We need a ready-to-fly GPS quadcopter that carries a camera, for hobby film-makers who buy from our web shop. Plan on 10,000 a year. It's the 360 mm class, measured motor to motor across the diagonal. Bare mass should be 1,125 g. I want 25 minutes in the air on a charge, bare, at 150 W in hover. Stay at 11.1 V, because our chargers do. It flies outdoors in dry weather, 0 to 40 °C.

Our existing gimbal and camera weigh 185 g together and are sold separately. The gimbal hangs from four 7 mm round stand-offs with M3 threads, on a rectangle 40.5 mm fore and aft by 94.6 mm across, and takes 11.1 V at up to 0.5 A. Leave it 80 mm of height above the ground and 100 mm of width. Tell me honestly what the camera does to the flight time. Parcels get thrown about and people land badly, so with the propellers off it has to fit 330 x 330 x 200 mm inside the foam. Whatever it lands on should take a 50 N sideways knock, and the customer should be able to replace it with a screwdriver. The battery comes out by hand for charging but must stay put at 9 g. Propellers put on the wrong corner are a big source of returns in this trade, so make that impossible.

The factory is a normal consumer electronics outfit with its suppliers: board assembly, sheet metal, die casting, turning and milling, plastics and rubber moulding, extrusion, composites, stamping, foam and film converting, plating, and the usual catalogue houses for motor parts, radios and cells.

## Design

**Thrust, blades and energy**

With the camera, I expect to lift about 1.43 kg, or 14.0 N. A filming aircraft needs at least twice its weight in thrust for wind and quick stops, so I set 8 N per rotor, 32 N in all, a ratio of 2.3.

Motors 360 mm apart on the diagonal sit 254.6 mm apart along the sides. Ten-inch propellers (254 mm) would leave 0.6 mm between tips. Eight-inch ones have only 71% of the disc area of a 241 mm propeller, so hover costs about 19% more ideal power. I choose 241 mm, which leaves 13.6 mm between tips.

The four discs cover 0.18 m². Hovering at 12.2 N takes about 64 W of ideal power, so 150 W from the battery asks for 43% overall efficiency. That is reasonable for this size but has to be measured.

Twenty-five minutes at 150 W is 63 Wh. A 5.2 Ah pack at 11.1 V holds 58 Wh and fails even if it is emptied. Three 6.9 Ah pouch cells hold 77 Wh and leave 18% in reserve. At 15C they give 103 A, against 60 A at full thrust and about 82 A at peak.

**Drive**

I drive the propellers directly. A small motor with gears would add wear and noise for no need: a 22 x 12 mm outrunner stator at 920 rpm/V turns 10,200 rpm unloaded and about 8,700 rpm with this propeller. At 8 N the ideal power is 68 W. With a propeller efficiency of 0.55 that is 124 W at the shaft, or 0.14 N m, inside the 0.2 N m peak. It also lies under the 0.15 N m rating, but by less than a tenth and on an assumed efficiency, so the torque has to be measured on a thrust stand.

The rotor runs in two 3 x 8 x 4 mm bearings. Thrust passes through a clip and shim into the lower one, and a wave washer over the upper one preloads both.

The propeller screws onto an M6 stud on the bell. Two studs are right-handed and two left-handed, so drag tightens each propeller and the wrong one won't start on the thread. That deals with the returns. The blades are glass-filled nylon moulded over a brass nut.

**Arms that hold their own electronics**

Separate carbon tubes would be stiff, but each needs clamps at both ends, and a speed controller 32 mm wide at its root would have to move into the hull. I mould the arms as part of two hull halves that meet at z = 141 mm. Each arm is 39 mm wide just outboard of its step and encloses its controller, so the motor leads stay short.

If the lower half carried the thrust alone, it would be weakest near the outer end of the lamp window, where it is only 6 mm deep: 8 N x 28 mm over a section modulus of about 32 mm³, or 7 MPa. Even tripled at the window's sharp corners, that is under half of the 50 MPa or so at which PC-ABS yields, so 1.5 mm walls are ample there. Sixteen tapping screws from below close the hull. Their 2.8 mm clearance holes for 2.2 mm screws, and a lip that stands back 0.4 mm round the motor pods, absorb the scatter between two mouldings this wide.

**Getting the battery out**

A hatch in the top would cut a hole about 72 x 125 mm in the canopy that ties the arms together, just where the GPS wants clear sky. The pack slides out at the tail instead, on two runners between guides with 0.15 mm of play a side. Its socket floats by 0.4 mm, so the guides and not the plug locate it.

A springy tab in the battery's cap drops a hook into a window in the belly cover. At 9 g the 450 g pack pulls 40 N. The hook bears on 16.4 x 1.1 mm, or 2.2 MPa. Above the cells, a 3.9 mm gap with a soft foam pad in it lets them swell. The battery's case, the belly cover and the bay roof are flame-rated.

The price is balance. The cells, 384 g, are centred 34 mm behind the rotor centre and pull the centre of mass back by about 10 mm. The rear rotors carry some 8% more than the average. A camera centred on its mount halves the offset.

**Landing gear and camera room**

The legs leave 125 mm between them above the knee and splay to rails 201 mm apart. The belly is 96 mm above the ground.

A 50 N outward knock at the middle of the rail puts 3.4 N m into each foot. Screws alone would be pried out, because the foot's low corner wants to drop away from the hull. A tenon at that corner takes about 200 N (3.4 N m over 16 mm) and sees about 32 MPa in bending, or 55 MPa if only its tip bears; moist glass-filled nylon breaks at about 100 MPa. Four screws per skid, driven level from outside, make it a customer repair. EPDM pads sit under the rail ends.

**Quiet sensors**

In hover the rotors turn at about 90 Hz. The flight controller sits on a steel weight, 37 g together, on four foam dampers of 2 N/mm in all: a resonance of 37 Hz. The board alone would float at about 75 Hz, too close to the rotors.

The compass sits in the tail, 41 mm from the centre of the nearest arm wire (66/√2 − 5.5). The GPS hangs under the plastic canopy over a copper shield.

**Making it**

At 10,000 a year the shells, skids, battery case and propellers are injection moulded. That asks for draft, even walls, and slides only where a feature lies sideways, such as the skid sockets. The 40,000 motor bases could be die cast, but their bearing seats would still need turning, so they are turned from bar. The sensor weight and GPS shield are stamped. Boards are placed and reflowed.

I buy stators, magnets, bearings, cells, connectors, GPS, compass, receiver and video module.

**Wiring, assembly and service**

Two 4 mm wires run from the battery socket to the main board, looping up through the nose so that the socket can float. Each arm gets a pair of 2.2 mm power wires and a signal lead. Signal plugs with unlike supplies differ in their number of ways or, for the receiver, in pitch. A rail fused at 1 A feeds the gimbal, which takes half of that.

Motors are soldered to their controllers and run on the bench. The lower shell takes the inserts, lenses, port board and belly cover, then the motors. The bay roof, main board and sensor stack follow, then the canopy, skids, battery and propellers. GPS and compass leads are long enough to plug in with the canopy standing beside the hull. Changing a motor means taking off the propellers, removing the canopy's sixteen screws and the motor's own four, and unsoldering, so that is a workshop job.

**Where it stands**

- 360 mm diagonal and 11.1 V: met. The pack has an XT90 plug and no balance lead: do your chargers suit that?
- Bare mass 1,125 g: missed. Motors 237, battery 450, and shells, skids, propellers and the rest 559 come to about 1,246 g, 11% over. The large pack is the trade for flight time. Taking the 121 g out of the cells would leave 52 Wh, or 21 minutes at 150 W with nothing in reserve, and thinning the hull's 1.5 mm walls and the skids can't save as much. So before release I need your answer: may it weigh 1,246 g, or shall I fit smaller cells and give up the 25 minutes? The model still has the 6.9 Ah cells.
- 25 minutes at 150 W, bare: met on paper, to be tested, above all at 0 °C, where the cells give less but must still yield 82% of their charge.
- With the camera: power rises with mass to the power 1.5, to about 185 W, and the gimbal takes up to 6 W more, so expect just under 20 minutes with the same reserve.
- 185 g payload: thrust is sufficient at 2.3 times the weight; to be flown.
- Gimbal mount: met, 7.4 mm wells at their narrowest, over M3 inserts on 40.5 x 94.6 mm.
- Camera room: met, 96 mm high and 125 mm wide.
- Box: met, 296 x 296 x 179 mm to the tips of the propeller studs; the packed parcel is still to be drop-tested.
- 50 N knock: at the middle of the rail the tenon holds by calculation. At the rail's end nearly all of the knock reaches one foot and doubles the stress, to 110 MPa if only the tip bears, which would break it. The tenon must grow from 4.4 to about 6 mm thick (59 MPa); that isn't in the model yet. The legs and hull sockets have to be worked out for the same knock, and all of it tested.
- Skid replacement with a screwdriver: met.
- Battery at 9 g: the hook bears at 2.2 MPa, and the 4.1 mm strip that it pulls on bends at about 20 MPa (40 N x 17 mm / 8 over 4.2 mm³), against some 50 MPa at yield; the latch is to be tested.
- Battery out by hand: to be tested against the grip of its plug.
- Wrong propeller: met.
- 0 to 40 °C, dry: controller temperature in the arms is to be tested. Motors and vents are open, so rain is excluded.
- 10,000 a year: the processes suit it; tooling is not costed.

Besides the tenon, two weak spots remain. The battery bay cuts through the hull floor, so twisting stiffness depends on the screwed canopy, bay roof and belly cover and has to be measured before release. Radio range is also unproven until it flies. The hand transmitter that a ready-to-fly set needs is still to be chosen.

design.py (build123d, millimetres) builds the pieces and their assembly, and ends with product, the parts list, where each made piece names the folder of its shop programs. Its other words: bodies: what moves as one, the first standing still; joins: how the copies of a body hold; joints: a tree, each at 0 in the pose drawn; stops: copies that meet at the end of a range; cables: drawn only; order: each copy with the way it comes from, and how far; show: about six seconds of the product at work; limbs: a latch, tab or flap that bends as part of its piece; yearly: how many are made in a year; spec: the ratings, loads, sizes and flows of such a product; drives: what moves each axis; tools: tool points with their payload; balances: it walks, flies, swims or balances. Part 1 of 3:

FILE: design.py
"""GPS quadcopter with a 360 mm motor diagonal, without its gimbal. The nose is at +x."""
import math
from functools import cache
from itertools import combinations

from build123d import *


# ---- Airframe. Places on an arm are (r along it, s across it, z).
ARM = 180
ARM_ANGLES = (45, 135, 225, 315)
WALL, DRAFT = 1.5, 1.0
BLEND, ROOT_BLEND, SHUT_OFF = WALL / 2, 0.4, 4  # radii between walls and at the roots of ribs; the lean where steel shuts on steel
SEAM, FLOOR = 141, 120.8
ARM_RISE = 0.155
NOSE = 72.4
FRONT_CORNER, SIDE_CORNER = (70.6, -19.6), (60, 21)
STEP, STEP_RIM, STEP_FLOOR = 104, 21, 16.8
ARM_RIM, ARM_FLOOR = 19.5, 15.3
NECK, NECK_RIM, ARM_END = 164, 11.1, 170
POD_R, POD_FLOOR_R, POD_Z = 20.5, 15.5, 135
TAIL = -87.1
PLINTH_X, PLINTH_Y, PLINTH_CORNER = 63.5, 55.2, 9.8
LIP_PLAY, LIP_T, LIP_H = 0.15, 0.9, 1.2
POD_PLAY = 0.4  # the lip stands back round the pods, whose distance scatters by 0.5 between the two mouldings
LENS = [(98, 0), (107, -10), (152, -5.8), (156.5, 0), (152, 5.8), (107, 10)]
LENS_PLAY, LENS_FLANGE, LENS_FLANGE_T = 0.15, 1.2, 1.0
VENTS, VENT_PITCH, VENT_W, VENT_Z, VENT_TALLEST, VENT_STEP = 11, 3.55, 1.2, 124.4, 10.4, 1.3
VENT_RISE = 15
KEY_Y, KEY_D, KEY_STEM, KEY_ROOT_Y = 60.4, 5.4, 2.2, 68.6
KEY_GAP = 0.3
KEY_POST_Y, KEY_POST_D, KEY_POST_TOP, KEY_ANGLE = 60.2, 2.2, 139.7, 4  # 0.2 of gap and 0.25 of switch travel
KEY_BAR, KEY_BAR_Y, KEY_BAR_T, KEY_STEM_T, KEY_PIVOT_Z = 8, (66.8, 68.4), 1.1, 1, 134.2

# Screws of the shells: (r, s, height at which the two pillars meet)
SHELL_SCREWS = [(91.3, 0, 146), (160, 6.1, SEAM), (160, -6.1, SEAM), (196.8, 0, SEAM)]
WELL_D, WELL_FLOOR, WELL_BOSS, PILLAR_D = 4.8, 1.7, 7.4, 4.8
SMALL_PILOT, SMALL_CLEAR, SMALL_BOSS = 1.7, 2.5, 4.4  # for 2.2 mm tapping screws
SHELL_CLEAR = 2.8  # ISO 273 coarse, for the same scatter
LARGE_CLEAR, INSERT_D, INSERT_L, INSERT_BOSS = 3.2, 4, 5.7, 8  # for M3 screws and their heat-set inserts
RIB = 0.9
LOWER_RIBS, LOWER_RIB_TOP, UPPER_RIBS, UPPER_RIB_H = (84,), 131, (78, 116, 132, 148), 2.5

# Motor seat: the 16 x 19 mm M3 pattern of 22 mm outrunners
MOTOR_HOLES = [(9.5, 45), (8, 135), (9.5, 225), (8, 315)]
MOTOR_Z, MOTOR_SEAT_T, MOTOR_WELL, MOTOR_BOSS, M3_CLEAR = 141.5, 2.3, 6, 8.6, 3.4

# Upper shell
BAND, BAND_LEAN = 2.5, 3
TOP, ROOF_FALL, RIDGE_W = 168, 5, 9
ARM_TOP, ARM_FALL, ARM_TOP_W, STEP_TOP_W = 156, 0.1, 10, 11.5
CROWN_CORNER, CROWN_R = (62, 15), 46
TAIL_BREAK, TAIL_TOP_X, TAIL_TOP_W = (-78, 156), -40, 26
RING_H, RING_TOP, RING_TOP_R = 8, 153, 16.5
RING_HOLE_R, RING_HOLE_Z, BASE_ROOM_R = 15, 145.5, 14.6  # 1 mm clear of the turning bell
TOP_VENT_X, TOP_VENT_LONGEST, TOP_VENT_STEP = 58.5, 9, 1.2

# ---- Belly cover
BELLY_Z, LEDGE_Z, BELLY_BLEND = 96, 113, 0.6
BAY_X, BAY_Y, BAY_DRAFT = 41.7, 37.3, 1.5
SHOULDER_X, BELLY_Y, SIDE_DRAFT = -23.6, 45.5, 3
VEE_X, VEE_SLOPE = -72.2, 0.27
LEDGE_HOLES = [(x, y) for x in (48.8, 8.3) for y in (47.3, -47.3)]
LEDGE_HOLE_D, LEAD_HOLE = 7.5, (52.5, -18)
WINDOW_FROM, WINDOW_TO, WINDOW_Y = 4.1, 7.7, 8.5
PORTS = [(35.5, 6), (24.5, 8.5), (13, 7), (1.5, 7)]  # y, width
PORT_Z, PORT_H = 118.1, 3.4
FRONT_SLOTS, FRONT_SLOT_W, FRONT_SLOT_H = (-13, -26), 9, 1.5
BELLY_HOOK_Y, BELLY_HOOK_T, BELLY_HOOK_X, BELLY_HOOK_H = 39.5, 1.2, (-85.3, -75), 4
BELLY_HOOK_Z, BELLY_SLIDE = FLOOR + WALL + 0.1, 2.5  # the cover is offered up, slid back onto its hooks and screwed
BELLY_PINS, BELLY_PIN_D = [(-8, 48), (-8, -48)], 2.5
BELLY_BOSS_TOP, PORT_BOSS_TOP = 128, 127
RUNNER_Y, RUNNER_T, BAY_PLAY = 24, 1.2, 0.3
GUIDE_PLAY, GUIDE_H, GUIDE_LEAD = 0.15, 4, 6  # the guides, not the plug, locate the battery sideways

# ---- Battery but for its cap
PACK_REAR, PACK_FRONT, PACK_Y, PACK_Z, PACK_SPLIT, PACK_TOP, PACK_WALL = -90.9, 34.3, 35.3, 102, 132.8, 135.3, 1.2
PACK_NOSE, PACK_BROW = 2.5, 1.2  # lead-ins at the nose's upright corners and its top edge
CAP_X, CAP_EDGE_X, CAP_TOP, CAP_GAP, CAP_RIB = -92.4, -87.7, 137, 0.2, 1
GRIP_Y, GRIP_OUT, GRIP_H, GRIP_T = 14, 6, 3, 1.8  # the finger lip opposite the tab
TAB_Y, TAB_SLIT, TAB_STEP, HOOK_DEPTH, HOOK_LAND, LATCH_ANGLE = 8.2, 0.8, 2, 1.1, 0.6, 5
THUMB_H, THUMB_BEVEL = 0.6, 1
TONGUE_T, LATCH_STOP_X, LATCH_STOP_Z, GUSSET, GUSSET_Y = 2, -71.6, 100.6, (4, 1, 3), 12
CELL, CELL_X, CELL_COUNT = (106, 64, 9), -34, 3
CELL_PAD, CELL_ROOM = (96, 26), PACK_TOP - PACK_Z - 2 * PACK_WALL - CELL_COUNT * CELL[2]  # 3.9 mm, for cells that swell by up to 2.7
PACK_BOARD, PACK_BOARD_X = (65, 30, 1.6), 24.5
PLUG_Z, PLUG_BODY, PLUG_OUT, PIN_D, PIN_PITCH = 128, (18.4, 7.8), 9, 4.5, 10.9  # XT90 pattern
SOCKET_BODY, SOCKET_LENGTH, SOCKET_FLANGE, SOCKET_FLOAT = (21, 10.2), 12, 1.2, 0.4
PACK_BOARD_Z, SOCKET_X = PACK_Z + PACK_WALL + PACK_BOARD[1] / 2, PACK_FRONT + 0.4
PACK_KEY, PACK_KEY_Z, PACK_KEY_TAIL, KEY_TAIL_Y = (50, 12, 0.6), 118, (8.6, 1.2), 18
KEY_TAIL_Z = PACK_KEY_Z + 4

# ---- Bay roof, boards and modules
ROOF_Z, ROOF_REAR, ROOF_END = PACK_TOP + 0.4, -83.5, 36
ROOF_EARS, EAR_Z, EAR_W = [(x, y) for x in (-42, 27) for y in (42.5, -42.5)], 128.5, 9
ROOF_WINDOWS, ROOF_WINDOW = [(x, y) for x in (-20, 8) for y in (10, -10)], (22, 16)
CABLE_WINDOW, CABLE_WINDOW_AT = (12, 16), (53, -19)
MAIN_Z, MAIN_T, MAIN_X, MAIN_Y, MAIN_CORNER, MAIN_TAB = 142, 1.6, 45, 42, 9, (10, 64)
MAIN_SCREWS = [(x, y) for x in (-27, 27) for y in (24, -24)]
FLIGHT_SIZE, FLIGHT_T, FLIGHT_PITCH = 38, 1.6, 30.5  # the 30.5 mm flight controller pattern
# Flight controller and steel weight, 37 g, float on four foam dampers, 2 N/mm in all: 37 Hz upright and 24 Hz sideways, against 85 Hz and more from the rotors.
WEIGHT_T, WEIGHT_CORNER, INSULATOR_T, INSULATOR_SIZE, DAMPER, DAMPER_AT = 2.5, 2, 0.5, 40, (6.5, 6.5, 5), (9.5, 15.5)
BARO_AT, FOAM = (-6, 13), (9, 9, 3.5)
ESC_Z, ESC_T, ESC_FROM, ESC_TO, ESC_ROOT_W, ESC_TIP_W = SEAM, 1.2, 97, 154, 16, 9.6
ESC_SCREWS, ESC_REST_R, ESC_REST_S = [(100.5, 12), (100.5, -12)], 148, 8.8
PORT_BOARD, PORT_BOARD_T, PORT_SCREWS = (44, 61.6, -9, 40), 1.2, [(48, 14.5), (48, 34)]
GPS_Z, GPS_BOARD, GPS_PATCH, GPS_PITCH = 159.5, (52, 40, 1.2), (25, 25, 4), (44, 32)
SHIELD_T, SHIELD_SIZE, SHIELD_CORNER = 0.3, (58, 46), 3
COMPASS_AT, COMPASS_Z, COMPASS_BOARD, COMPASS_PITCH = (-66, 0), 152, (14, 24, 1.2), 18
VIDEO_AT, VIDEO_SIZE, RECEIVER_AT, RECEIVER_SIZE = (-65, 13), (30, 34, 5), (-65, -20), (26, 16, 4)
AERIAL, AERIAL_AT = (16, 7, 0.8), (-56, 48)
ESC_POWER_R, ESC_SIGNAL_R, ESC_PHASE_R, ESC_PHASE_S, POWER_S = 101, 107.5, 141, 5.8, 5.5
MAIN_POWER_R, MAIN_BATTERY, MAIN_SIGNAL = 47, (39, 15), (17, 36)
MAIN_SOCKETS = {"flight": (0, -32), "receiver": (-39, -14), "video": (-39, 13), "port": (29, -5)}
FLIGHT_SOCKETS = {"main": (0, -15.8), "gps": (15.8, 0), "compass": (-15.8, 0)}
PORT_SOCKET, PACK_TABS, PACK_TAB_Z, PACK_KEY_SOCKET = (50.2, -5.5), (-27, 0, 12, 26), -10.2, (KEY_TAIL_Y, 6)
FLIGHT_LINK = ["+5V", "GND", "M1", "M2", "M3", "M4", "LAMP", "VSENSE", "SBUS", "KEY", "TX", "RX", "DM", "DP", "TILT"]  # pin 1 lies toward -x on both boards

# ---- Skid. A leg's section runs: inner edge, spine, rim, outer edge, two corners of its back.
RAIL = [(90.5, 94.7), (98, 102.5), (94.2, 106.5)]
RAIL_Z, RAIL_TOP, RAIL_ROOF = 1.5, 7.5, 2
PAD = [(71.5, 95.4), (90.2, 95.4), (97, 102.5), (93.9, 105.8), (68, 105.8), (64.5, 102.4)]
ZIGZAG_PITCH, ZIGZAG_COUNT, SKID_RIB, RAIL_ROOF_T = 22, 3, 1.4, 1.8
KNEE_Z = 54
LEG = [(17.5, 66.5), (23.5, 62.8), (29, 66), (34, 72.5), (31, 75.3), (18.3, 72)]
ANKLE = [(74, 96), (81, 95), (88, 95.3), (91.5, 99), (89, 102.5), (79, 101.5)]
LEG_POCKETS = [(19.6, 22.7, 70.3), (24.6, 30.6, 71.8)]  # from x, to x, y of the floor
ANKLE_POCKETS = [(78.6, 81.4, 99), (83.6, 88, 100.2)]
LEG_RIBS, LEG_POCKET_TOP = (57, 77, 97), 115
LEG_LAND, SHIN_LAND = 0.5, 0.8  # along x: the lips beside the pockets end 0.5 thick
SHIN_RIB_X, SHIN_RIB_PITCH, SHIN_RIBS = 35.5, 10.7, 5
FOOT, FOOT_T = [(4, 138.3), (27.6, 121.2), (51, 138.3)], 2.3  # x, z on the hull's facet
SPIGOT_D, SPIGOT_PLAY, SPIGOT_DEPTH, FOOT_PILOT = 6.2, 0.3, 7, 5.6
TENON, TENON_AT, TENON_DEPTH, TENON_PLAY = (8, 4.4), (28, 127.2), 8, 0.1  # at the flange's low corner, it takes an outward knock
FOOT_SCREWS, FOOT_WELL = [(13.8, 135), (38.5, 135)], 4.5  # x, z; the screws lie level

# ---- Motor, from the underside of its base
MOTOR_D, BASE_T, STATOR_SEAT_D, STATOR_Z, TUBE_D = 28, 4, 12, 7.5, 10
STATOR_D, STATOR_H, STATOR_TEETH, WINDING_OVER = 22, 12, 12, 2.2
BEARING, BEARING_SHOULDER_D, BEARING_PRESS = (3, 8, 4), 6.8, 0.012  # 693ZZ in N7 seats; C3 clearance leaves them play
BALL_D, BALL_PLAY = 1.6, 0.04
BASE_VENT_D, BASE_VENT_R, LEAD_SLOT_W, LEAD_SLOT_R = 4, 10, 6, 10.5
RING_Z, RING_LENGTH, RING_WALL = 5, 17, 1
MAGNETS, MAGNET_T, MAGNET_ANGLE, MAGNET_H, GLUE_GAP = 14, 1.5, 20, 13, 0.04
MAGNET_SLOT_W, MAGNET_SLOT_H = 4.6, 1  # slots in the bell's spigot space the magnets
BELL_SPIGOT, BELL_ROOF_Z, BELL_TOP, BELL_CHAMFER, BELL_HUB_D = 2, 22.5, 24.5, 1.5, 8
BELL_VENTS, BELL_VENT_D, BELL_VENT_R, BELL_PILOT, BELL_LEAD = 6, 5, 8.3, 2.8, 0.3
BOSS_D, BOSS_TOP, GRUB_Z, GRUB_D = 9, 29, 26, 2
STUD_D, STUD_PITCH, STUD_L, RELIEF_D, RELIEF_W = 6, 1, 8, 4.6, 1.5  # M6 propeller stud
SHAFT_Z, SHAFT_L, SHAFT_PRESS, SHAFT_LEAD = -2, 30, 0.02, 1
SHAFT_REAMED_TOP, SHAFT_HOLE_TOP = 27.5, SHAFT_Z + SHAFT_L  # the shaft is pressed home on the hole's flat floor
SHIM, CLIP_GROOVE, CLIP_T = (4.4, 0.3), 2.3, 0.6
LEAD_Z, PHASE_D = 2.5, 1.5
EDGE, BOARD_CORNER = 0.3, 1
ON_FLOOR = (Align.CENTER, Align.CENTER, Align.MIN)

# ---- Propeller: radius, leading edge, trailing edge, blade angle, thickness
BLADE_Z = 174.5
BLADE = [(5.5, 3, 3, 10, 4), (11, 6.2, 7.6, 17, 3.6), (17, 9.3, 13.3, 20, 3.2), (23, 10.6, 17.3, 21, 2.9), (30, 11.1, 18.8, 21, 2.7), (40, 10.1, 17.1, 20, 2.5),
         (52, 9, 14.8, 18, 2.2), (66, 7.7, 12.3, 16, 2), (82, 6.5, 9.9, 13.5, 1.7), (100, 5.5, 7.6, 11.5, 1.5), (112, 5, 6.4, 10, 1.35), (120.5, 4.6, 5.8, 9.5, 1.3)]
BLADE_NOSE, TIP_ROUNDS = 0.7, (3.5, 1.5)  # the round nose, as a share of the thickness
BLADE_THINNEST, BLADE_WEDGE, BLADE_EDGE = 0.9, 0.4, 0.5  # the thinnest wall that fills, then a short wedge to the trailing edge
HUB_D, HUB_H, HUB_DOME, NUT_D, NUT_L, NUT_BORE = 14, 9.5, 3.5, 8.5, 10, 9
ROTOR_ANGLES = (-61, 39.3, -41.6, 30.5)


# ---------------------------------------------------------------- shared geometry
def tan(degrees):
    return math.tan(math.radians(degrees))


def polar(r, degrees):
    return r * math.cos(math.radians(degrees)), r * math.sin(math.radians(degrees))


def on_arm(r, s, z, angle=ARM_ANGLES[0]):
    return Vector(r, s, z).rotate(Axis.Z, angle)


def floor_z(r):
    return FLOOR + ARM_RISE * (r - SIDE_CORNER[0])


def top_z(r):
    return ARM_TOP + ARM_FALL * (STEP - r)


def vee_x(y):
    return VEE_X - VEE_SLOPE * abs(y)


def facet(a, b, c, inside=(0, 0, SEAM)):
    """The plane through three corners, facing away from inside."""
    a, b, c = Vector(a), Vector(b), Vector(c)
    normal = (b - a).cross(c - a).normalized()
    return Plane(a, z_dir=normal if normal.dot(a - Vector(inside)) > 0 else -normal)


def leaning(point, heading, draft):
    """An upright face that looks toward heading; a positive draft opens it upward."""
    return Plane(point, z_dir=(*polar(1, heading), -tan(draft)))


def level(z, way):
    return Plane((0, 0, z), z_dir=(0, 0, way))


def flipped(plane, sx=1, sy=1):
    o, n = plane.origin, plane.z_dir
    return Plane((sx * o.X, sy * o.Y, o.Z), z_dir=(sx * n.X, sy * n.Y, n.Z))


def both_sides(*planes):
    return [flipped(p, sy=sy) for p in planes for sy in (1, -1)]


def faceted(facets, wall=0, ends=(), blend=0):
    """A block trimmed by its facets, each moved in by wall, and by its open ends. blend rounds the edges between the facets."""
    with BuildPart() as block:
        with Locations((0, 0, SEAM)):
            Box(3 * ARM, 3 * ARM, 2 * SEAM)
        for plane in [*(end.offset(blend) for end in ends), *(f.offset(-wall - blend) for f in facets)]:
            split(bisect_by=plane, keep=Keep.BOTTOM)
        if blend:
            offset(amount=blend, kind=Kind.ARC)
            for plane in ends:
                split(bisect_by=plane, keep=Keep.BOTTOM)
    return block.part


def facets_round(corners):
    """The facets of the convex block that has these corners."""
    corners, found = [Vector(c) for c in corners], []
    middle = sum(corners, Vector()) / len(corners)
    for a, b, c in combinations(corners, 3):
        if (b - a).cross(c - a).length > 1e-6:
            plane = facet(a, b, c, middle)
            if all((p - a).dot(plane.z_dir) < 1e-6 for p in corners) and all((plane.z_dir - f.z_dir).length > 1e-5 for f in found):
                found.append(plane)
    return found


def post(d, root, tip, at=(0, 0), draft=DRAFT / 2):
    """An upright boss or core pin: d across at its tip, thicker toward its root."""
    high = abs(tip - root)
    return Solid.make_cone(d / 2 + high * tan(draft), d / 2, high, Plane((*at, root), z_dir=(0, 0, tip - root)))


def rib(length, t, root, tip, at=(0, 0), angle=0, draft=DRAFT / 2):
    """An upright rib or pad: length by t at its tip, thicker toward its root."""
    grow = 2 * abs(tip - root) * tan(draft)
    with BuildPart() as part:
        for z, more in ((root, grow), (tip, 0)):
            with BuildSketch(Plane((*at, z))):
                Rectangle(length + more, t + more, rotation=angle)
        loft(ruled=True)
    return part.part


def prism(outline, z0, z1, grow=0):
    with BuildPart() as part:
        with BuildSketch(Plane.XY.offset(z0)):
            Polygon(*outline, align=None)
            if grow:
                offset(amount=grow, kind=Kind.INTERSECTION)
        extrude(amount=z1 - z0, dir=(0, 0, 1))
    return part.part


def moved_in(outline, by):
    """An anticlockwise outline with every side moved inward."""
    corners = []
    for a, b, c in zip(outline[-1:] + outline[:-1], outline, outline[1:] + outline[:1]):
        m, n = (Vector(p[1] - q[1], q[0] - p[0]).normalized() for p, q in ((a, b), (b, c)))
        corners.append(tuple(Vector(*b) + (m + n) * (by / (1 + m.dot(n))))[:2])
    return corners


def slab(x0, x1, y0, y1, z0, z1):
    return Solid.make_box(abs(x1 - x0), abs(y1 - y0), abs(z1 - z0), Plane((min(x0, x1), min(y0, y1), min(z0, z1))))


def turned(profile, blend=0, corners=()):
    """A solid of revolution about z from its (radius, z) outline. blend rounds the corners whose numbers are listed."""
    with BuildPart() as part:
        with BuildSketch(Plane.XZ) as sketch:
            Polygon(*profile, align=None)
            for k in corners if blend else ():
                fillet(sketch.vertices().sort_by_distance(profile[k])[0], blend)
        revolve(axis=Axis.Z)
    return part.part


def ruled(*sections):
    return Solid.make_loft([Wire.make_polygon(s) for s in sections], ruled=True)


def blended(pocket, r, above=-math.inf):
    """A pocket with its edges rounded, or only those above a height."""
    return pocket.fillet(r, [edge for edge in pocket.edges() if edge.center().Z > above])


def rooted(ribs, z):
    """Ribs and bosses on a skin of their floor at height z, with radii at their roots."""
    with BuildPart() as part:
        add(slab(-ARM, ARM, -ARM, ARM, z - ROOT_BLEND, z))
        add(ribs)
        floor = part.faces().filter_by(Plane.XY).filter_by_position(Axis.Z, z - 0.01, z + 0.01)[0]
        fillet([edge for root in floor.inner_wires() for edge in root.edges()], ROOT_BLEND)
    return part.part


def arms():
    return Locations(*[Rot(0, 0, a) for a in ARM_ANGLES])


# ---------------------------------------------------------------- skins
def arm_floor():
    return facet(*(on_arm(r, s, floor_z(r)) for r, s in ((STEP, 0), (NECK, 0), (NECK, 1))))


def tail_face(draft=BAY_DRAFT):
    return leaning((TAIL - (SEAM - FLOOR) * tan(BAY_DRAFT), 0, SEAM), 180, draft)


def plinth_sides():
    corner = (PLINTH_X - PLINTH_CORNER, PLINTH_Y, FLOOR)
    return [leaning((PLINTH_X, 0, FLOOR), 0, BAY_DRAFT), *both_sides(leaning(corner, 45, BAY_DRAFT), leaning(corner, 90, SIDE_DRAFT))]


def hull_corners():
    """Where the lower facets of the first arm meet, toward the nose and toward the side."""
    return [(on_arm(r, s, floor_z(r)), Vector(*tip, SEAM), way) for (r, s), tip, way in ((FRONT_CORNER, (NOSE, 0), -1), (SIDE_CORNER, (0, NOSE), 1))]


def hub_facets():
    (front, nose, _), (side, flank, _) = hull_corners()
    return facet(front, nose, (front.X, -front.Y, front.Z)), facet(side, flank, (-side.X, side.Y, side.Z))


def shoulder_facets():
    return [facet(corner, tip, on_arm(STEP, way * STEP_RIM, SEAM)) for corner, tip, way in hull_corners()]


def four_arms(shoulder, root, arm, wall, end, tail, blend):
    """The blocks of all four arms; the tail cuts the rear shoulders short."""
    inboard, outboard = leaning(on_arm(STEP / 3, 0, 0), 225, 0), leaning(on_arm(ARM_END, 0, 0), 45, 0)
    for sx, sy in ((1, 1), (1, -1), (-1, 1), (-1, -1)):
        for facets, cut in ((shoulder, [tail]), (root, [tail]), (arm, [])):
            start = inboard if cut else leaning(on_arm(STEP - 8, 0, 0), 225, 0)
            yield faceted([flipped(f, sx, sy) for f in facets] + cut, wall, [end, flipped(start, sx, sy), flipped(outboard, sx, sy)], blend)


@cache
def lower_skin(wall=0, top=SEAM, blend=0):
    """The hull below the seam, or with wall the room inside it."""
    end, floor, flat = level(top, 1), arm_floor(), level(FLOOR, -1)
    floors = [flat, *both_sides(floor, flipped(floor, -1))]
    step = leaning(on_arm(STEP, 0, SEAM), 45, 2 * DRAFT)
    low = STEP - (SEAM - floor_z(STEP)) * tan(2 * DRAFT)
    slim = [facet(corner, on_arm(low, way * STEP_FLOOR, floor_z(low)), on_arm(STEP, way * STEP_RIM, SEAM)) for corner, _, way in hull_corners()]
    sides = [facet(on_arm(STEP, way * ARM_FLOOR, floor_z(STEP)), on_arm(STEP, way * ARM_RIM, SEAM), on_arm(NECK, way * NECK_RIM, SEAM)) for way in (1, -1)]
    nose, flank = hub_facets()
    flare = (POD_R - POD_FLOOR_R) / (SEAM - POD_Z)
    pod_r = lambda z: POD_FLOOR_R + flare * (z - POD_Z) - wall * math.hypot(1, flare)
    with BuildPart() as skin:
        add(faceted([flat, tail_face(), *plinth_sides()], wall, [end], blend))
        add(faceted([*floors, nose, flipped(nose, -1), *both_sides(flank)], wall, [end], blend))
        for block in four_arms([flat, floor, step, *shoulder_facets()], [flat, floor, step, *slim], [floor, *sides], wall, end, tail_face(), blend):
            add(block)
        with arms(), Locations((ARM, 0)):
            add(turned([(0, POD_Z + wall), (pod_r(POD_Z + wall), POD_Z + wall), (pod_r(top), top), (0, top)], blend, [1]))
    return skin.part


@cache
def upper_skin(wall=0, bottom=SEAM, blend=0):
    """The canopy above the seam, or with wall the room inside it."""
    end, eave = level(bottom, -1), SEAM + BAND

    def band(a, b):
        out = facet(a, b, Vector(a) + Vector(0, 0, 1)).z_dir
        return Plane(a, z_dir=out + Vector(0, 0, tan(BAND_LEAN)))

    lifted = lambda p: Vector(p) + Vector(0, 0, BAND)
    roof = facet(*(on_arm(r, s, top_z(r)) for r, s in ((STEP, 0), (NECK, 0), (NECK, 1))))
    step = leaning(on_arm(STEP, 0, SEAM), 45, -2 * DRAFT)
    shoulder, root, arm, crown = [roof, step], [roof, step], [roof], []
    for _, tip, way in hull_corners():
        corner, rim = on_arm(CROWN_CORNER[0], way * CROWN_CORNER[1], top_z(CROWN_CORNER[0])), on_arm(STEP, way * STEP_RIM, SEAM)
        wide, narrow = on_arm(STEP, way * ARM_RIM, SEAM), on_arm(NECK, way * NECK_RIM, SEAM)
        shoulder += [band(tip, rim), facet(lifted(tip), lifted(rim), corner)]
        root += [band(rim, on_arm(CROWN_CORNER[0], way * (STEP_RIM + 5), SEAM)), facet(corner, lifted(rim), on_arm(STEP, way * STEP_TOP_W, ARM_TOP))]
        arm += [band(wide, narrow), facet(lifted(wide), lifted(narrow), on_arm(STEP, way * ARM_TOP_W, ARM_TOP))]
        across = Vector(-tip.Y, tip.X, 0)
        crown += [band(tip, tip + across), facet(lifted(tip), lifted(tip) + across, corner)]
    crown.append(facet(*(on_arm(r, s, z) for r, s, z in ((CROWN_CORNER[0], 0, top_z(CROWN_CORNER[0])), (CROWN_R, 0, TOP), (CROWN_R, 1, TOP)))))
    ridge = [level(TOP, 1), *both_sides(Plane((0, RIDGE_W / 2, TOP), z_dir=(0, tan(ROOF_FALL), 1)))]
    rear, (break_x, break_z) = tail_face(-BAND_LEAN), TAIL_BREAK
    tail = [rear, *ridge, facet((rear.origin.X, 0, eave), (break_x, 0, break_z), (break_x, 1, break_z)), facet((break_x, 0, break_z), (TAIL_TOP_X, 0, TOP), (TAIL_TOP_X, 1, TOP)),
            *both_sides(leaning((0, PLINTH_Y + 1, SEAM), 90, -BAND_LEAN), facet((0, PLINTH_Y + 1, eave), (1, PLINTH_Y + 1, eave), (0, TAIL_TOP_W, TOP - 4)))]
    ring_r = lambda z: POD_R - wall - (z - SEAM) * tan(BAND_LEAN)
    bevel = SEAM + RING_H - 0.4 * wall
    with BuildPart() as skin:
        add(faceted([*ridge, *crown[:2], *(flipped(f, -1) for f in crown[:2]), *both_sides(*crown[2:], flipped(crown[4], -1))], wall, [end], blend))
        add(faceted(tail, wall, [end, leaning((-CROWN_R / 2, 0, 0), 0, 0)], blend))
        for block in four_arms(shoulder, root, arm, wall, end, rear, blend):
            add(block)
        with arms(), Locations(Pos(ARM, 0) * Rot(0, 0, 180)):
            add(turned([(0, bottom), (ring_r(bottom), bottom), (ring_r(bevel), bevel), (RING_TOP_R - 0.4 * wall, RING_TOP - wall), (0, RING_TOP - wall)], blend, [2, 3]))
    return skin.part


@cache
def inside_rim(inset, z0, z1):
    """The seam's outline, moved in by inset and stood upright; it narrows downward."""
    end_rim = NECK_RIM - (ARM_END - NECK) * (ARM_RIM - NECK_RIM) / (NECK - STEP)
    edge = [(STEP, STEP_RIM), (STEP, ARM_RIM), (ARM_END, end_rim)]
    edge = [(r, -s) for r, s in edge] + edge[::-1]
    half = [(NOSE, 0), *(tuple(on_arm(r, s, 0))[:2] for r, s in edge), (0, NOSE), *(tuple(on_arm(r, s, 0, 135))[:2] for r, s in edge[:-1])]
    outline, moved = half + [(x, -y) for x, y in half[:0:-1]], lambda z: inset + (SEAM - z) * tan(0.7 * DRAFT)
    with BuildPart() as part:
        add(ruled(*[[(x, y, z) for x, y in moved_in(outline, moved(z))] for z in (z0, z1)]))
        with arms():
            add(post(2 * (POD_R - moved(z0) - POD_PLAY + LIP_PLAY), z1, z0, (ARM, 0), 0.7 * DRAFT))
    return part.part


# ---------------------------------------------------------------- lower shell
def foot_y(x, z):
    """Where the hull's facet lies behind a skid's foot."""
    plane = shoulder_facets()[1]
    o, n = plane.origin, plane.z_dir
    return o.Y - (n.X * (x - o.X) + n.Z * (z - o.Z)) / n.Y


def peg(d, x, z, root, tip, draft=DRAFT / 2):
    """A level boss or core pin along y: d across at its tip."""
    long = abs(tip - root)
    return Solid.make_cone(d / 2 + long * tan(draft), d / 2, long, Plane((x, root, z), z_dir=(0, tip - root, 0)))


def foot_seats():
    """x, y and z of the four socket floors on the +y side."""
    return [(sx * x, foot_y(x, z) - SPIGOT_DEPTH, z) for x, z in FOOT_SCREWS for sx in (1, -1)]


def tenon(out, play=0, side=1):
    """A foot's tenon from its tip outward, or with play its mortise."""
    (x, z), tip = TENON_AT, foot_y(*TENON_AT) - TENON_DEPTH - 3 * play
    return Plane((side * x, 0, z), (1, 0, 0), (0, 1, 0)) * rib(*(v + 2 * play for v in TENON), tip + out, tip)


def foot_sockets(out=2 * SPIGOT_DEPTH):
    mortises = [tenon(out + TENON_DEPTH, TENON_PLAY, side) for side in (1, -1)]
    return mortises + [peg(SPIGOT_D + SPIGOT_PLAY, x, z, y + out, y).fuse(peg(SMALL_PILOT, x, z, y + 1, y - FOOT_PILOT)) for x, y, z in foot_seats()]


def lower_wells():
    """The screw wells of one arm, sunk from below."""
    wells = [post(WELL_D, floor_z(r) - 8, z - WELL_FLOOR, (r, s)) for r, s, z in SHELL_SCREWS]
    return wells + [post(MOTOR_WELL, POD_Z - 2, MOTOR_Z - MOTOR_SEAT_T, at) for at in motor_holes(ARM)]


def motor_holes(r=0):
    return [(r + polar(*hole)[0], polar(*hole)[1]) for hole in MOTOR_HOLES]


def nose_x(z, depth=0):
    """Where the nose's facet lies at height z, or a plane at that depth behind it."""
    plane = hub_facets()[0].offset(-depth)
    return plane.origin.X - (z - plane.origin.Z) * plane.z_dir.Z / plane.z_dir.X


def vent_heads():
    """y and height of the slots in the nose, tallest in the middle."""
    return [(k * VENT_PITCH, VENT_Z + VENT_TALLEST - abs(k) * VENT_STEP) for k in range(-(VENTS // 2), VENTS // 2 + 1)]


def vent_opening(y, head):
    """Its head rises inward, so that the steel in the shortest slot can lean."""
    ends = (PLINTH_X - 3, NOSE)
    outline = [(x, VENT_Z) for x in ends] + [(x, head + (nose_x(head) - x) * tan(VENT_RISE)) for x in ends[::-1]]
    return ruled(*[[(x, y + way * VENT_W / 2, z) for x, z in outline] for way in (-1, 1)])


def keyhole(gap=0):
    """The side key in plan: a disc on the sloping facet, and its stem."""
    squash = abs(hub_facets()[1].z_dir.Z)
    with BuildPart() as part:
        with BuildSketch(Plane.XY.offset(FLOOR - 1)):
            with Locations((0, KEY_Y)):
                Ellipse(KEY_D / 2 + gap, KEY_D / 2 * squash + gap)
                Rectangle(KEY_STEM + 2 * gap, KEY_ROOT_Y - KEY_Y + gap, align=(Align.CENTER, Align.MIN))
        extrude(amount=SEAM - FLOOR)
    return part.part


def key_way():
    """The room that the disc swings into, square to its facet."""
    hull, y = hub_facets()[1], KEY_Y - KEY_GAP / 2
    z = hull.origin.Z - (y - hull.origin.Y) * hull.z_dir.Y / hull.z_dir.Z
    return Solid.make_cylinder((KEY_D + KEY_GAP) / 2, 3 * WALL, Plane(Vector(0, y, z) + hull.z_dir, z_dir=-hull.z_dir))


def key_relief():
    """The back of the stem is thinned, so that it springs."""
    return slab(-KEY_D, KEY_D, KEY_Y + KEY_D / 3, KEY_BAR_Y[0], FLOOR, SEAM) & faceted([hub_facets()[1].offset(-KEY_STEM_T)])


def belly_slots():
    """Slots in the floor for the belly cover's pins and hooks, and grooves in the tail for the hooks' noses."""
    (tip, back), wide = BELLY_HOOK_X, BELLY_HOOK_T + 0.6
    slots = [rib(BELLY_PIN_D + BELLY_SLIDE + 0.4, BELLY_PIN_D + 0.3, FLOOR - 1, FLOOR + 2, (x + BELLY_SLIDE / 2, y)) for x, y in BELLY_PINS]
    for y in (BELLY_HOOK_Y, -BELLY_HOOK_Y):
        slots.append(rib(back - tip + 1, wide, FLOOR - 1, FLOOR + 2, ((tip + back) / 2 + BELLY_SLIDE - 0.2, y)))
        slots.append(rib(4, wide + 1, SEAM + 2 * LIP_H, FLOOR + WALL, (tip + 1.7, y), draft=DRAFT))
    return slots


def bay_opening():
    y = PACK_Y + 2 * BAY_PLAY
    return ruled(*[[(*at, z) for at in box_outline(TAIL - 5, PACK_FRONT + BAY_PLAY, -w, w)] for z, w in ((FLOOR - 1, y + 0.15), (ROOF_Z - 1, y))])


def tail_opening():
    """The bay's mouth, behind the battery's cap."""
    x, y, lean = TAIL + 2 * WALL, PACK_Y + 2 * BAY_PLAY, (ROOF_Z - FLOOR + 1) * tan(SHUT_OFF)
    return ruled(*[[(*at, z) for at in box_outline(TAIL - 5, x + more, -y - more, y + more)] for z, more in ((FLOOR - 1, lean), (ROOF_Z, 0))])


@cache
def make_lower_shell():
    inner = WALL + LIP_PLAY + LIP_T
    with BuildPart() as fittings:
        with arms():
            for r, s, z in SHELL_SCREWS:
                add(post(WELL_BOSS, min(floor_z(r), POD_Z) - 2, z, (r, s)))
            for at in motor_holes(ARM):
                add(post(MOTOR_BOSS, POD_Z, MOTOR_Z, at))
            for angle in (45, 135):
                add(rib(2 * POD_R, RIB, POD_Z, SEAM - 2, (ARM, 0), angle))
            for at in ESC_SCREWS:
                add(post(SMALL_BOSS, FLOOR, ESC_Z, at))
            for way in (1, -1):
                add(rib(RIB + 0.3, 6, FLOOR + 10, ESC_Z, (ESC_REST_R, way * (ESC_REST_S + 3))))
            for r in LOWER_RIBS:
                add(rib(RIB, 2 * STEP_RIM + 7, FLOOR, LOWER_RIB_TOP, (r, 0)))
        for at in LEDGE_HOLES:
            add(post(INSERT_BOSS, FLOOR, BELLY_BOSS_TOP, at))
        for at in ROOF_EARS:
            add(post(SMALL_BOSS, FLOOR, EAR_Z, at))
        for at in PORT_SCREWS:
            add(post(SMALL_BOSS, FLOOR, PORT_BOSS_TOP, at))
        with Locations(Rot(0, 0, 0), Rot(0, 0, 180)):
            for x, y, z in foot_seats():
                for w, back in ((SPIGOT_D + 2.6, WALL), (SMALL_BOSS - 0.5, FOOT_PILOT + 1)):  # a socket and the boss behind it
                    add(rib(w, 16, FLOOR, z + w / 2, (x, y - back + 8)))
            for side in (1, -1):  # the blocks round the mortises
                add(rib(TENON[0] + 2 * WALL, 16, FLOOR, TENON_AT[1] + TENON[1] / 2 + WALL, (side * TENON_AT[0], foot_y(*TENON_AT) - TENON_DEPTH - WALL + 8)))
        add(lower_skin(WALL / 2, SEAM + 6), mode=Mode.INTERSECT)
    with BuildPart() as shell:
        add(lower_skin())
        add(inside_rim(WALL + LIP_PLAY, SEAM - 0.2, SEAM + LIP_H))
        with arms():  # the lip makes way for the upper shell's pillars
            for r, s, z in SHELL_SCREWS[1:]:
                add(post(PILLAR_D + 0.6, SEAM + 2 * LIP_H, SEAM, (r, s)), mode=Mode.SUBTRACT)
        for way in (1, -1):  # and for its rear corners
            add(rib(10, 10, SEAM + 2 * LIP_H, SEAM, (TAIL, way * (PLINTH_Y + 2))), mode=Mode.SUBTRACT)
        add(lower_skin(WALL, SEAM + 4, BLEND) & inside_rim(inner, FLOOR, SEAM + 3), mode=Mode.SUBTRACT)
        add(fittings.part & (inside_rim(inner - 0.3, FLOOR, SEAM + 7)))
        with arms():
            add(lower_wells(), mode=Mode.SUBTRACT)
            add([post(SHELL_CLEAR, z + 2, z - 3, (r, s), 0.1) for r, s, z in SHELL_SCREWS], mode=Mode.SUBTRACT)
            add([post(M3_CLEAR, MOTOR_Z + 1, POD_Z, at, 0.1) for at in motor_holes(ARM)], mode=Mode.SUBTRACT)
            add([post(SMALL_PILOT, ESC_Z + 1, floor_z(r) + 2.5, (r, s)) for r, s in ESC_SCREWS], mode=Mode.SUBTRACT)
            add(prism(LENS, FLOOR, SEAM - 1), mode=Mode.SUBTRACT)
        add([post(INSERT_D - 0.1, FLOOR - 1, BELLY_BOSS_TOP + 1, at, DRAFT / 3) for at in LEDGE_HOLES], mode=Mode.SUBTRACT)
        add([post(SMALL_PILOT, FLOOR - 1, PORT_BOSS_TOP + 0.5, at) for at in PORT_SCREWS], mode=Mode.SUBTRACT)
        add([post(SMALL_PILOT, EAR_Z + 1, FLOOR + WALL, at) for at in ROOF_EARS], mode=Mode.SUBTRACT)
        add(belly_slots(), mode=Mode.SUBTRACT)
        add(tail_opening(), mode=Mode.SUBTRACT)
        add([bay_opening(), rib(*CABLE_WINDOW, FLOOR - 1, FLOOR + 2, CABLE_WINDOW_AT)], mode=Mode.SUBTRACT)
        add([vent_opening(*vent) for vent in vent_heads()], mode=Mode.SUBTRACT)
        add(keyhole(KEY_GAP), mode=Mode.SUBTRACT)
        add(key_way(), mode=Mode.SUBTRACT)
        with Locations(Rot(0, 0, 0), Rot(0, 0, 180)):
            add(foot_sockets(), mode=Mode.SUBTRACT)
    return shell.part


@cache
def make_lens():
    floor = Plane((SIDE_CORNER[0], 0, FLOOR), z_dir=(ARM_RISE, 0, -1))
    with BuildPart() as flange:
        add(prism(LENS, FLOOR, SEAM, LENS_FLANGE))
        split(bisect_by=floor.offset(-WALL), keep=Keep.BOTTOM)
    with BuildPart() as lens:
        add(prism(LENS, FLOOR, SEAM, -LENS_PLAY))
        add(flange.part)
        split(bisect_by=floor, keep=Keep.BOTTOM)
        split(bisect_by=floor.offset(-WALL - LENS_FLANGE_T), keep=Keep.TOP)
    return lens.part


def make_side_key():
    """A spring tongue, flush with the hull; its cross bar is bonded inside, and its post reaches the switch."""
    hull = hub_facets()[1]
    with BuildPart() as inside:
        add(slab(-KEY_BAR / 2, KEY_BAR / 2, *KEY_BAR_Y, FLOOR, SEAM))
        split(bisect_by=hull.offset(-WALL - KEY_BAR_T), keep=Keep.TOP)
        add(post(KEY_POST_D, FLOOR, KEY_POST_TOP, (0, KEY_POST_Y)))
        split(bisect_by=hull.offset(-WALL), keep=Keep.BOTTOM)
    with BuildPart() as key:
        add(keyhole())
        split(bisect_by=hull, keep=Keep.BOTTOM)
        split(bisect_by=hull.offset(-WALL), keep=Keep.TOP)
        add(key_relief(), mode=Mode.SUBTRACT)
        add(inside.part)
    return key.part


# ---------------------------------------------------------------- upper shell
def gps_screws():
    return [(sx * GPS_PITCH[0] / 2, sy * GPS_PITCH[1] / 2) for sx in (1, -1) for sy in (1, -1)]


def compass_screws():
    return [(COMPASS_AT[0], COMPASS_AT[1] + way * COMPASS_PITCH / 2) for way in (1, -1)]


def ring_hole():
    return post(2 * RING_HOLE_R, RING_TOP + 1, RING_HOLE_Z, (ARM, 0), SHUT_OFF - 1)


@cache
def make_upper_shell():
    pillars = [(arm * Pos(r, s), z) for arm in arms().locations for r, s, z in SHELL_SCREWS]
    pillars += [(Pos(at), GPS_Z) for at in gps_screws()] + [(Pos(at), COMPASS_Z) for at in compass_screws()]
    with BuildPart() as fittings:
        add([at * post(PILLAR_D, TOP, z) for at, z in pillars])
        add(rib(MAIN_TAB[0] - 2, RIB, TOP, MAIN_Z + MAIN_T, (0, KEY_POST_Y)))  # backs the board behind the side key
        with arms():
            for r in UPPER_RIBS:
                add(rib(RIB, 3 * STEP_RIM, TOP, top_z(r) - WALL - UPPER_RIB_H, (r, 0)))
        add(upper_skin(WALL / 2, SEAM - 1), mode=Mode.INTERSECT)
    with BuildPart() as pilots:
        add([at * post(SMALL_PILOT - 0.1, z - 1, min(z + 10, TOP)) for at, z in pillars])
        add(upper_skin(WALL - 0.2, SEAM - 2), mode=Mode.INTERSECT)
    with BuildPart() as shell:
        add(upper_skin())
        add(upper_skin(WALL, SEAM - 1, BLEND), mode=Mode.SUBTRACT)
        add(fittings.part)
        add(pilots.part, mode=Mode.SUBTRACT)
        with arms():
            add(ring_hole(), mode=Mode.SUBTRACT)
            add(post(2 * BASE_ROOM_R, SEAM - 1, RING_HOLE_Z + 1, (ARM, 0)), mode=Mode.SUBTRACT)
        for k in range(-(VENTS // 2), VENTS // 2 + 1):
            long = TOP_VENT_LONGEST - abs(k) * TOP_VENT_STEP
            add(slab(TOP_VENT_X, TOP_VENT_X + long, k * VENT_PITCH - VENT_W / 2, k * VENT_PITCH + VENT_W / 2, SEAM + BAND, TOP), mode=Mode.SUBTRACT)
    return shell.part


# ---------------------------------------------------------------- belly cover and bay roof
def belly_section():
    """Floor, chamfers and sides of the belly's wide rear part, which the battery's cap continues."""
    side = leaning((0, PLINTH_Y, FLOOR), 90, SIDE_DRAFT)
    return [level(BELLY_Z, -1), *both_sides(side, leaning((0, BELLY_Y, BELLY_Z), 90, 45))]


@cache
def belly_skin(wall=0, top=FLOOR, blend=0):
    ends = [level(top, 1), leaning((CAP_X - 2 * wall, 0, 0), 180, 0)]
    bay = [level(BELLY_Z, -1), leaning((BAY_X, 0, BELLY_Z), 0, BAY_DRAFT), *both_sides(leaning((0, BAY_Y, BELLY_Z), 90, BAY_DRAFT))]
    with BuildPart() as skin:
        add(faceted(bay, wall, ends, blend))
        add(faceted([*belly_section(), leaning((SHOULDER_X, 0, BELLY_Z), 0, BAY_DRAFT)], wall, ends, blend))
        add(faceted([level(LEDGE_Z, -1), *plinth_sides()], wall, ends, blend))
    return skin.part


def chevron(start, end, y, z0, z1):
    """A band that follows the V of the belly's rear edge, from start to end ahead of it."""
    return prism([(vee_x(s) + start, s) for s in (y, 0, -y)] + [(vee_x(s) + end, s) for s in (-y, 0, y)], z0, z1)


def belly_notch(top=BELLY_HOOK_Z):
    return faceted([level(top, 1), *both_sides(Plane((VEE_X, 0, BELLY_Z), z_dir=(1, VEE_SLOPE, tan(0.6 * DRAFT))))])


def belly_hook(y):
    """An upright blade."""
    tip, back = BELLY_HOOK_X
    blade = rib(back - tip, BELLY_HOOK_T, BELLY_Z + WALL - 0.1, BELLY_HOOK_Z + BELLY_HOOK_H, ((tip + back) / 2, y))
    return blade - ruled(*[[(tip - 0.4, y + s, BELLY_HOOK_Z + 0.6), (tip - 0.4, y + s, BELLY_HOOK_Z - 0.1), (tip + 0.5, y + s, BELLY_HOOK_Z - 0.1)] for s in (-2, 2)])


def ledge_wells():
    return [post(LEDGE_HOLE_D - 0.1, LEDGE_Z - 1, FLOOR - WALL, at) for at in LEDGE_HOLES]


def port_openings(out=2):
    holes = [(y, w, PORT_H) for y, w in PORTS] + [(y, FRONT_SLOT_W, FRONT_SLOT_H) for y in FRONT_SLOTS]
    return [slab(PLINTH_X - WALL - 0.6, PLINTH_X + out, y - w / 2, y + w / 2, PORT_Z - h / 2, PORT_Z + h / 2) for y, w, h in holes]


def battery_runner(way):
    """A rib that the battery slides on, with a lead-in."""
    start, end, root = vee_x(RUNNER_Y) + 1, PACK_FRONT + 2, BELLY_Z + WALL - 0.1
    outline = ((start, root), (end + 0.2, root), (end, PACK_Z), (start + 6, PACK_Z))
    return ruled(*[[(x, way * RUNNER_Y + side * (RUNNER_T / 2 + 0.05 * (z < PACK_Z)), z) for x, z in outline] for side in (-1, 1)])


def battery_guide(way):
    """A low wall along the whole bay, with a lead-in at its mouth."""
    top = PACK_Z + GUIDE_H
    face, back = PACK_Y - (PACK_SPLIT - top) * tan(DRAFT / 2) + GUIDE_PLAY, BAY_Y - 0.7
    start, end = vee_x(back) + 2, PACK_FRONT - PACK_NOSE
    outline = [(start, back - 0.5), (start + GUIDE_LEAD, face), (end, face), (end, back), (start + GUIDE_LEAD, back), (start, back + 0.4)]
    return ruled(*[[(x, way * y, z) for x, y in moved_in(outline, (z - top) * tan(DRAFT / 2))] for z in (BELLY_Z + WALL - 0.1, top)])

@cache
def make_belly_cover():
    floor = BELLY_Z + WALL
    with BuildPart() as cover:
        add(belly_skin())
        fillet([edge for edge in cover.edges() if edge.center().Z < FLOOR - 0.1 and edge.center().X > SHOULDER_X - 1 and edge.bounding_box().max.Z < FLOOR - 0.1], BELLY_BLEND)
        add(belly_skin(WALL, FLOOR + 1, BLEND), mode=Mode.SUBTRACT)
        add(rooted([feature(way) for feature in (battery_runner, battery_guide) for way in (1, -1)], floor) & belly_skin(WALL / 2))
        add([post(LEDGE_HOLE_D + 2.4, LEDGE_Z + 1, FLOOR, at) for at in LEDGE_HOLES])
        add([belly_hook(way * BELLY_HOOK_Y) for way in (1, -1)])
        add([post(BELLY_PIN_D, LEDGE_Z + 1, FLOOR + WALL, at) for at in BELLY_PINS])
        ledge = cover.faces().filter_by(Plane.XY).filter_by_position(Axis.Z, LEDGE_Z + WALL / 2, LEDGE_Z + 2 * WALL)[0]
        fillet([root.edge() for root in ledge.inner_wires()], ROOT_BLEND)
        add(ledge_wells(), mode=Mode.SUBTRACT)
        add([post(LARGE_CLEAR, FLOOR - 2, FLOOR + 1, at) for at in LEDGE_HOLES], mode=Mode.SUBTRACT)
        add(post(LEDGE_HOLE_D, LEDGE_Z - 1, LEDGE_Z + 2, LEAD_HOLE), mode=Mode.SUBTRACT)
        add(chevron(WINDOW_FROM, WINDOW_TO, WINDOW_Y, BELLY_Z - 1, floor + 1), mode=Mode.SUBTRACT)
        add(port_openings(), mode=Mode.SUBTRACT)
        add(belly_notch(), mode=Mode.SUBTRACT)
    return cover.part


def roof_skin(wall=0, bottom=FLOOR + WALL, past=0, blend=0):
    side = leaning((0, PACK_Y + 2 * BAY_PLAY + WALL, ROOF_Z), 90, -DRAFT)
    return faceted([level(ROOF_Z + WALL, 1), leaning((ROOF_END + WALL, 0, ROOF_Z), 0, -DRAFT / 2), *both_sides(side)], wall, [level(bottom, -1), leaning((ROOF_REAR - past, 0, FLOOR + WALL), 180, -SHUT_OFF)], blend)


@cache
def make_bay_roof():
    with BuildPart() as roof:
        add(roof_skin(blend=BLEND + WALL))
        for x, y in ROOF_EARS:
            add(rib(EAR_W, EAR_W + 2, EAR_Z, EAR_Z + WALL, (x, y - math.copysign(1, y))))
        add([post(SMALL_BOSS, ROOF_Z + 1, MAIN_Z, at) for at in MAIN_SCREWS])
        add([roof_skin(WALL, FLOOR, 1, BLEND), *ear_notches()], mode=Mode.SUBTRACT)
        add([post(SMALL_PILOT, MAIN_Z + 1, ROOF_Z + 0.9, at) for at in MAIN_SCREWS], mode=Mode.SUBTRACT)
        add([post(SMALL_CLEAR, EAR_Z + 2, EAR_Z - 1, at) for at in ROOF_EARS], mode=Mode.SUBTRACT)
        with BuildSketch(Plane.XY.offset(ROOF_Z - 1)):
            with Locations(*ROOF_WINDOWS):
                RectangleRounded(*ROOF_WINDOW, 3)
        extrude(amount=WALL + 2, mode=Mode.SUBTRACT)
        add(socket_slot(), mode=Mode.SUBTRACT)
    return roof.part


def ear_notches():
    return [rib(EAR_W + 0.1, EAR_W + 6, FLOOR, EAR_Z, (x, y - math.copysign(1, y)), draft=SHUT_OFF) for x, y in ROOF_EARS]


def socket_slot():
    return rib(4 * WALL, SOCKET_BODY[0] + 2 * SOCKET_FLOAT, FLOOR, PLUG_Z + SOCKET_BODY[1] / 2 + SOCKET_FLOAT, (ROOF_END + WALL / 2, 0), draft=SHUT_OFF - 1)


# ---------------------------------------------------------------- skid
def leg_section(z):
    share = max((KNEE_Z - z) / (KNEE_Z - RAIL_TOP), 0)
    return [(a + (c - a) * share, b + (d - b) * share, z) for (a, b), (c, d) in zip(LEG, ANKLE)]


def rail_roof():
    return Plane((0, RAIL[0][1], RAIL_TOP), z_dir=(0, tan(RAIL_ROOF), 1))


def pocket_section(k, z, shrink=0, mouth=False):
    """One column of a leg's pockets at height z: open toward the other skid, with draft. With mouth, the room over the land of its lip."""
    share = max((KNEE_Z - z) / (KNEE_Z - RAIL_TOP), 0)
    x0, x1, floor = (a + (b - a) * share for a, b in zip(LEG_POCKETS[k], ANKLE_POCKETS[k]))
    if mouth:
        lip, (a, b) = x1 if k else x0, leg_section(z)[2 * k:2 * k + 2]
        x0, x1, y = lip - 2 * SHIN_LAND, lip + 2 * SHIN_LAND, a[1] + (b[1] - a[1]) * (lip - a[0]) / (b[0] - a[0])
    else:
        land = LEG_LAND if z > KNEE_Z else SHIN_LAND
        x0, x1, y = (x0, x1 - land, floor) if k else (x0 + land, x1, floor)
    lean, z = 14 * tan(DRAFT), z - shrink * (floor - y) * tan(DRAFT)
    return [(x0 - lean, y - 14, z - shrink * lean), (x1 + lean, y - 14, z - shrink * lean), (x1, y, z), (x0, y, z)]


def leg_pockets(mouth=False):
    """The two columns, parted by the ladder's ribs."""
    with BuildPart() as pockets:
        for k in range(len(LEG_POCKETS)):
            for low, high in zip(LEG_RIBS, (*LEG_RIBS[1:], LEG_POCKET_TOP)):
                add(ruled(pocket_section(k, low + SKID_RIB / 2, 1, mouth), pocket_section(k, high - SKID_RIB / 2, -1, mouth)))
            add(ruled(pocket_section(k, RAIL_TOP + 1, 1, mouth), pocket_section(k, KNEE_Z, 0, mouth)))
        for k in range(SHIN_RIBS):
            x, front, back = SHIN_RIB_X + k * SHIN_RIB_PITCH, LEG[1][1] - 18 + 5 * k, RAIL[2][1] - 20 + 5 * k
            add(prism([(x - SKID_RIB / 2 + 0.2, front), (x + SKID_RIB / 2 - 0.2, front), (x + SKID_RIB / 2 + 0.2, back), (x - SKID_RIB / 2 - 0.2, back)], 0, KNEE_Z + 1), mode=Mode.SUBTRACT)
    return [pocket for pocket in pockets.solids() if pocket.bounding_box().size.Z > 2 * SKID_RIB]


def foot_corners():
    """The triangular flange, and the gusset between it and the leg."""
    on_flange = lambda x, z, out: (x, foot_y(x, z) + out, z)
    edge = lambda a, b, x: (x, a[1] + (b[1] - a[1]) * (x - a[0]) / (b[0] - a[0]))
    inner, low, outer = FOOT
    flange = [on_flange(x, z, out) for x, z in FOOT for out in (0, FOOT_T)]
    seat = [on_flange(*p, FOOT_T) for p in (edge(inner, low, LEG[0][0] - 0.15), low, edge(low, outer, LEG[3][0] + 0.15))]
    in_flange = lambda x, y: (x, y, FOOT[0][1] + (y - foot_y(x, FOOT[0][1]) - FOOT_T / 2) / (foot_y(x, 1) - foot_y(x, 0)))
    return flange, seat + leg_section(LEG_POCKET_TOP + 1)[:4] + [in_flange(*LEG[0]), in_flange(*LEG[3])]


def foot_hollow(top):
    """The top of a leg is cored out from the hull's side."""
    return ruled(*[[(x, y, z) for x, y in moved_in(LEG, 2 - (z - LEG_POCKET_TOP) * tan(DRAFT))] for z in (LEG_POCKET_TOP + 1.2, top)])


def zigzag_pockets():
    """The triangles between the rail's ribs, and the two hollows under a pad, on the +x half."""
    y0, y1, half = RAIL[0][1] + SKID_RIB / 2, RAIL[2][1] - SKID_RIB / 2, ZIGZAG_PITCH / 2
    pockets = [[((k - 1) * half, base), ((k + 1) * half, base), (k * half, tip)] for k in range(2 * ZIGZAG_COUNT) for base, tip in [(y1, y0) if k % 2 else (y0, y1)]]
    x = (2 * ZIGZAG_COUNT - 1) * half
    end, middle, under_pad = PAD[0][0] - 0.5, ANKLE[1][0], moved_in(PAD, 0.3)
    parting = [(middle, under_pad[0][1]), (middle, under_pad[3][1])]
    return pockets + [[(x, y0), (end, y0), ((x + end) / 2, y0 + (end - x) / 2)], [under_pad[0], *parting, *under_pad[4:]], [parting[0], *under_pad[1:4], parting[1]]]


@cache
def make_skid():
    outline = RAIL + [(-x, y) for x, y in RAIL[::-1]]
    flange, gusset = foot_corners()
    with BuildPart() as leg:
        add(ruled(leg_section(RAIL_TOP - 1), leg_section(KNEE_Z), leg_section(FOOT[0][1] - 0.3)))
        split(bisect_by=shoulder_facets()[1].offset(0.5), keep=Keep.TOP)
        add(faceted(facets_round(flange)))
        add(faceted(facets_round(gusset)))
        add(split(tenon(2 * TENON_DEPTH), shoulder_facets()[1].offset(1), Keep.BOTTOM, mode=Mode.PRIVATE))
        add(leg_pockets(mouth=True), mode=Mode.SUBTRACT)
        add([blended(pocket, ROOT_BLEND) for pocket in leg_pockets()], mode=Mode.SUBTRACT)
        add(blended(foot_hollow(SEAM + 5), BLEND), mode=Mode.SUBTRACT)
        for x, y, z in foot_seats()[::2]:
            spigot = split(peg(SPIGOT_D, x, z, y + SPIGOT_DEPTH + 6, y), shoulder_facets()[1].offset(1), Keep.BOTTOM, mode=Mode.PRIVATE)
            add(spigot)
            add([peg(FOOT_WELL, x, z, y + SPIGOT_DEPTH + 9, y + WALL), peg(SMALL_CLEAR, x, z, y + 2, y - 1)], mode=Mode.SUBTRACT)
    with BuildPart() as skid:
        with BuildSketch(Plane.XY.offset(RAIL_TOP)):
            Polygon(*outline, align=None)
        extrude(amount=RAIL_TOP - RAIL_Z, dir=(0, 0, -1), taper=DRAFT)
        split(bisect_by=rail_roof(), keep=Keep.BOTTOM)
        for sx in (1, -1):
            for corners in zigzag_pockets()[sx < 0:]:
                with BuildSketch(Plane.XY.offset(RAIL_Z)):
                    Polygon(*[(sx * x, y) for x, y in corners], align=None)
                    offset(amount=-SKID_RIB / 2, kind=Kind.INTERSECTION)
                pocket = extrude(amount=RAIL_TOP - RAIL_Z - RAIL_ROOF_T, dir=(0, 0, 1), taper=DRAFT, mode=Mode.PRIVATE)
                add(blended(pocket, ROOT_BLEND, above=RAIL_Z + 1), mode=Mode.SUBTRACT)
        add([leg.part, leg.part.mirror(Plane.YZ)])
    return skid.part


def make_skid_pad():
    return prism(PAD, 0, RAIL_Z)


# ---------------------------------------------------------------- propellers
HUB_Z = MOTOR_Z + BOSS_TOP


def blade_line(row, hand, share):
    """A point on the blade's camber line, from its leading edge (0) to its trailing edge (1)."""
    r, lead, trail, angle, t = row
    y = lead - share * (lead + trail)
    return Vector(r, hand * y, BLADE_Z - HUB_Z + y * tan(angle) + 0.1 * (lead + trail) * share * (1 - share))


def blade_section(row, hand):
    """An aerofoil: a round nose, thickest at three tenths of the chord, and a trailing edge that runs out in a wedge."""
    t, nose, chord = row[4], BLADE_NOSE * row[4], row[1] + row[2]
    shares = (0.4 * nose / chord, 0.15, 0.3, 0.5, 0.75, 1 - BLADE_WEDGE / chord)
    depths = (nose, 0.9 * t, t, 0.92 * t, 0.5 * (t + BLADE_THINNEST), BLADE_THINNEST)
    back, face = ([blade_line(row, hand, s) + Vector(0, 0, way * d / 2) for s, d in zip(shares, depths)] for way in (1, -1))
    edge = [blade_line(row, hand, 1) + Vector(0, 0, way * BLADE_EDGE / 2) for way in (1, -1)]
    curve = lambda points: Edge.make_spline(points, parameters=[0, 0.15, 0.3, 0.5, 0.75, 1])
    tail = Wire.make_polygon([back[-1], *edge, face[-1]], close=False).edges()
    return Wire([curve(back), *tail, curve(face), Edge.make_three_point_arc(face[0], blade_line(row, hand, 0), back[0])])


def propeller(hand):
    """hand 1 turns anticlockwise seen from above, -1 clockwise."""
    tip, lead, trail = BLADE[-1][:3]
    with BuildPart() as blade:
        add(Solid.make_loft([blade_section(row, hand) for row in BLADE]))
        for r, y, way in ((TIP_ROUNDS[0], lead + 0.25, 1), (TIP_ROUNDS[1], -trail - 0.15, -1)):
            with BuildSketch(Plane.XY.offset(-HUB_H)):
                with Locations((tip, hand * y)):
                    Rectangle(2 * r, 2 * r)
                with Locations((tip - r + 0.05, hand * (y - way * r))):
                    Circle(r, mode=Mode.SUBTRACT)
            extrude(amount=3 * HUB_H, mode=Mode.SUBTRACT)
    widest, lean = BLADE_Z - HUB_Z, tan(2 * DRAFT)
    with BuildPart() as part:
        with BuildSketch(Plane.XZ):
            with BuildLine():
                side = Polyline((1.5, HUB_H + HUB_DOME), (0, HUB_H + HUB_DOME), (0, 0), (HUB_D / 2 - widest * lean, 0), (HUB_D / 2, widest), (HUB_D / 2 - (HUB_H - widest) * lean, HUB_H))
                RadiusArc(side @ 1, side @ 0, -HUB_D / 2)
            make_face()
        revolve(axis=Axis.Z)
        with PolarLocations(0, 2):
            add(blade.part)
        add(make_propeller_nut(solid=True), mode=Mode.SUBTRACT)
    return part.part


def make_propeller_ccw():
    return propeller(1)


def make_propeller_cw():
    return propeller(-1)


def make_propeller_nut(solid=False):
    r, groove = NUT_D / 2, NUT_D / 2 - 0.5
    bore = [(0, 0)] if solid else [(0, NUT_BORE), (STUD_D / 2, NUT_BORE), (STUD_D / 2, 0)]
    return turned([*bore, (r, 0), (r, 3), (groove, 3), (groove, 6), (r, 6), (r, NUT_L - 1), (r - 1, NUT_L), (0, NUT_L)])
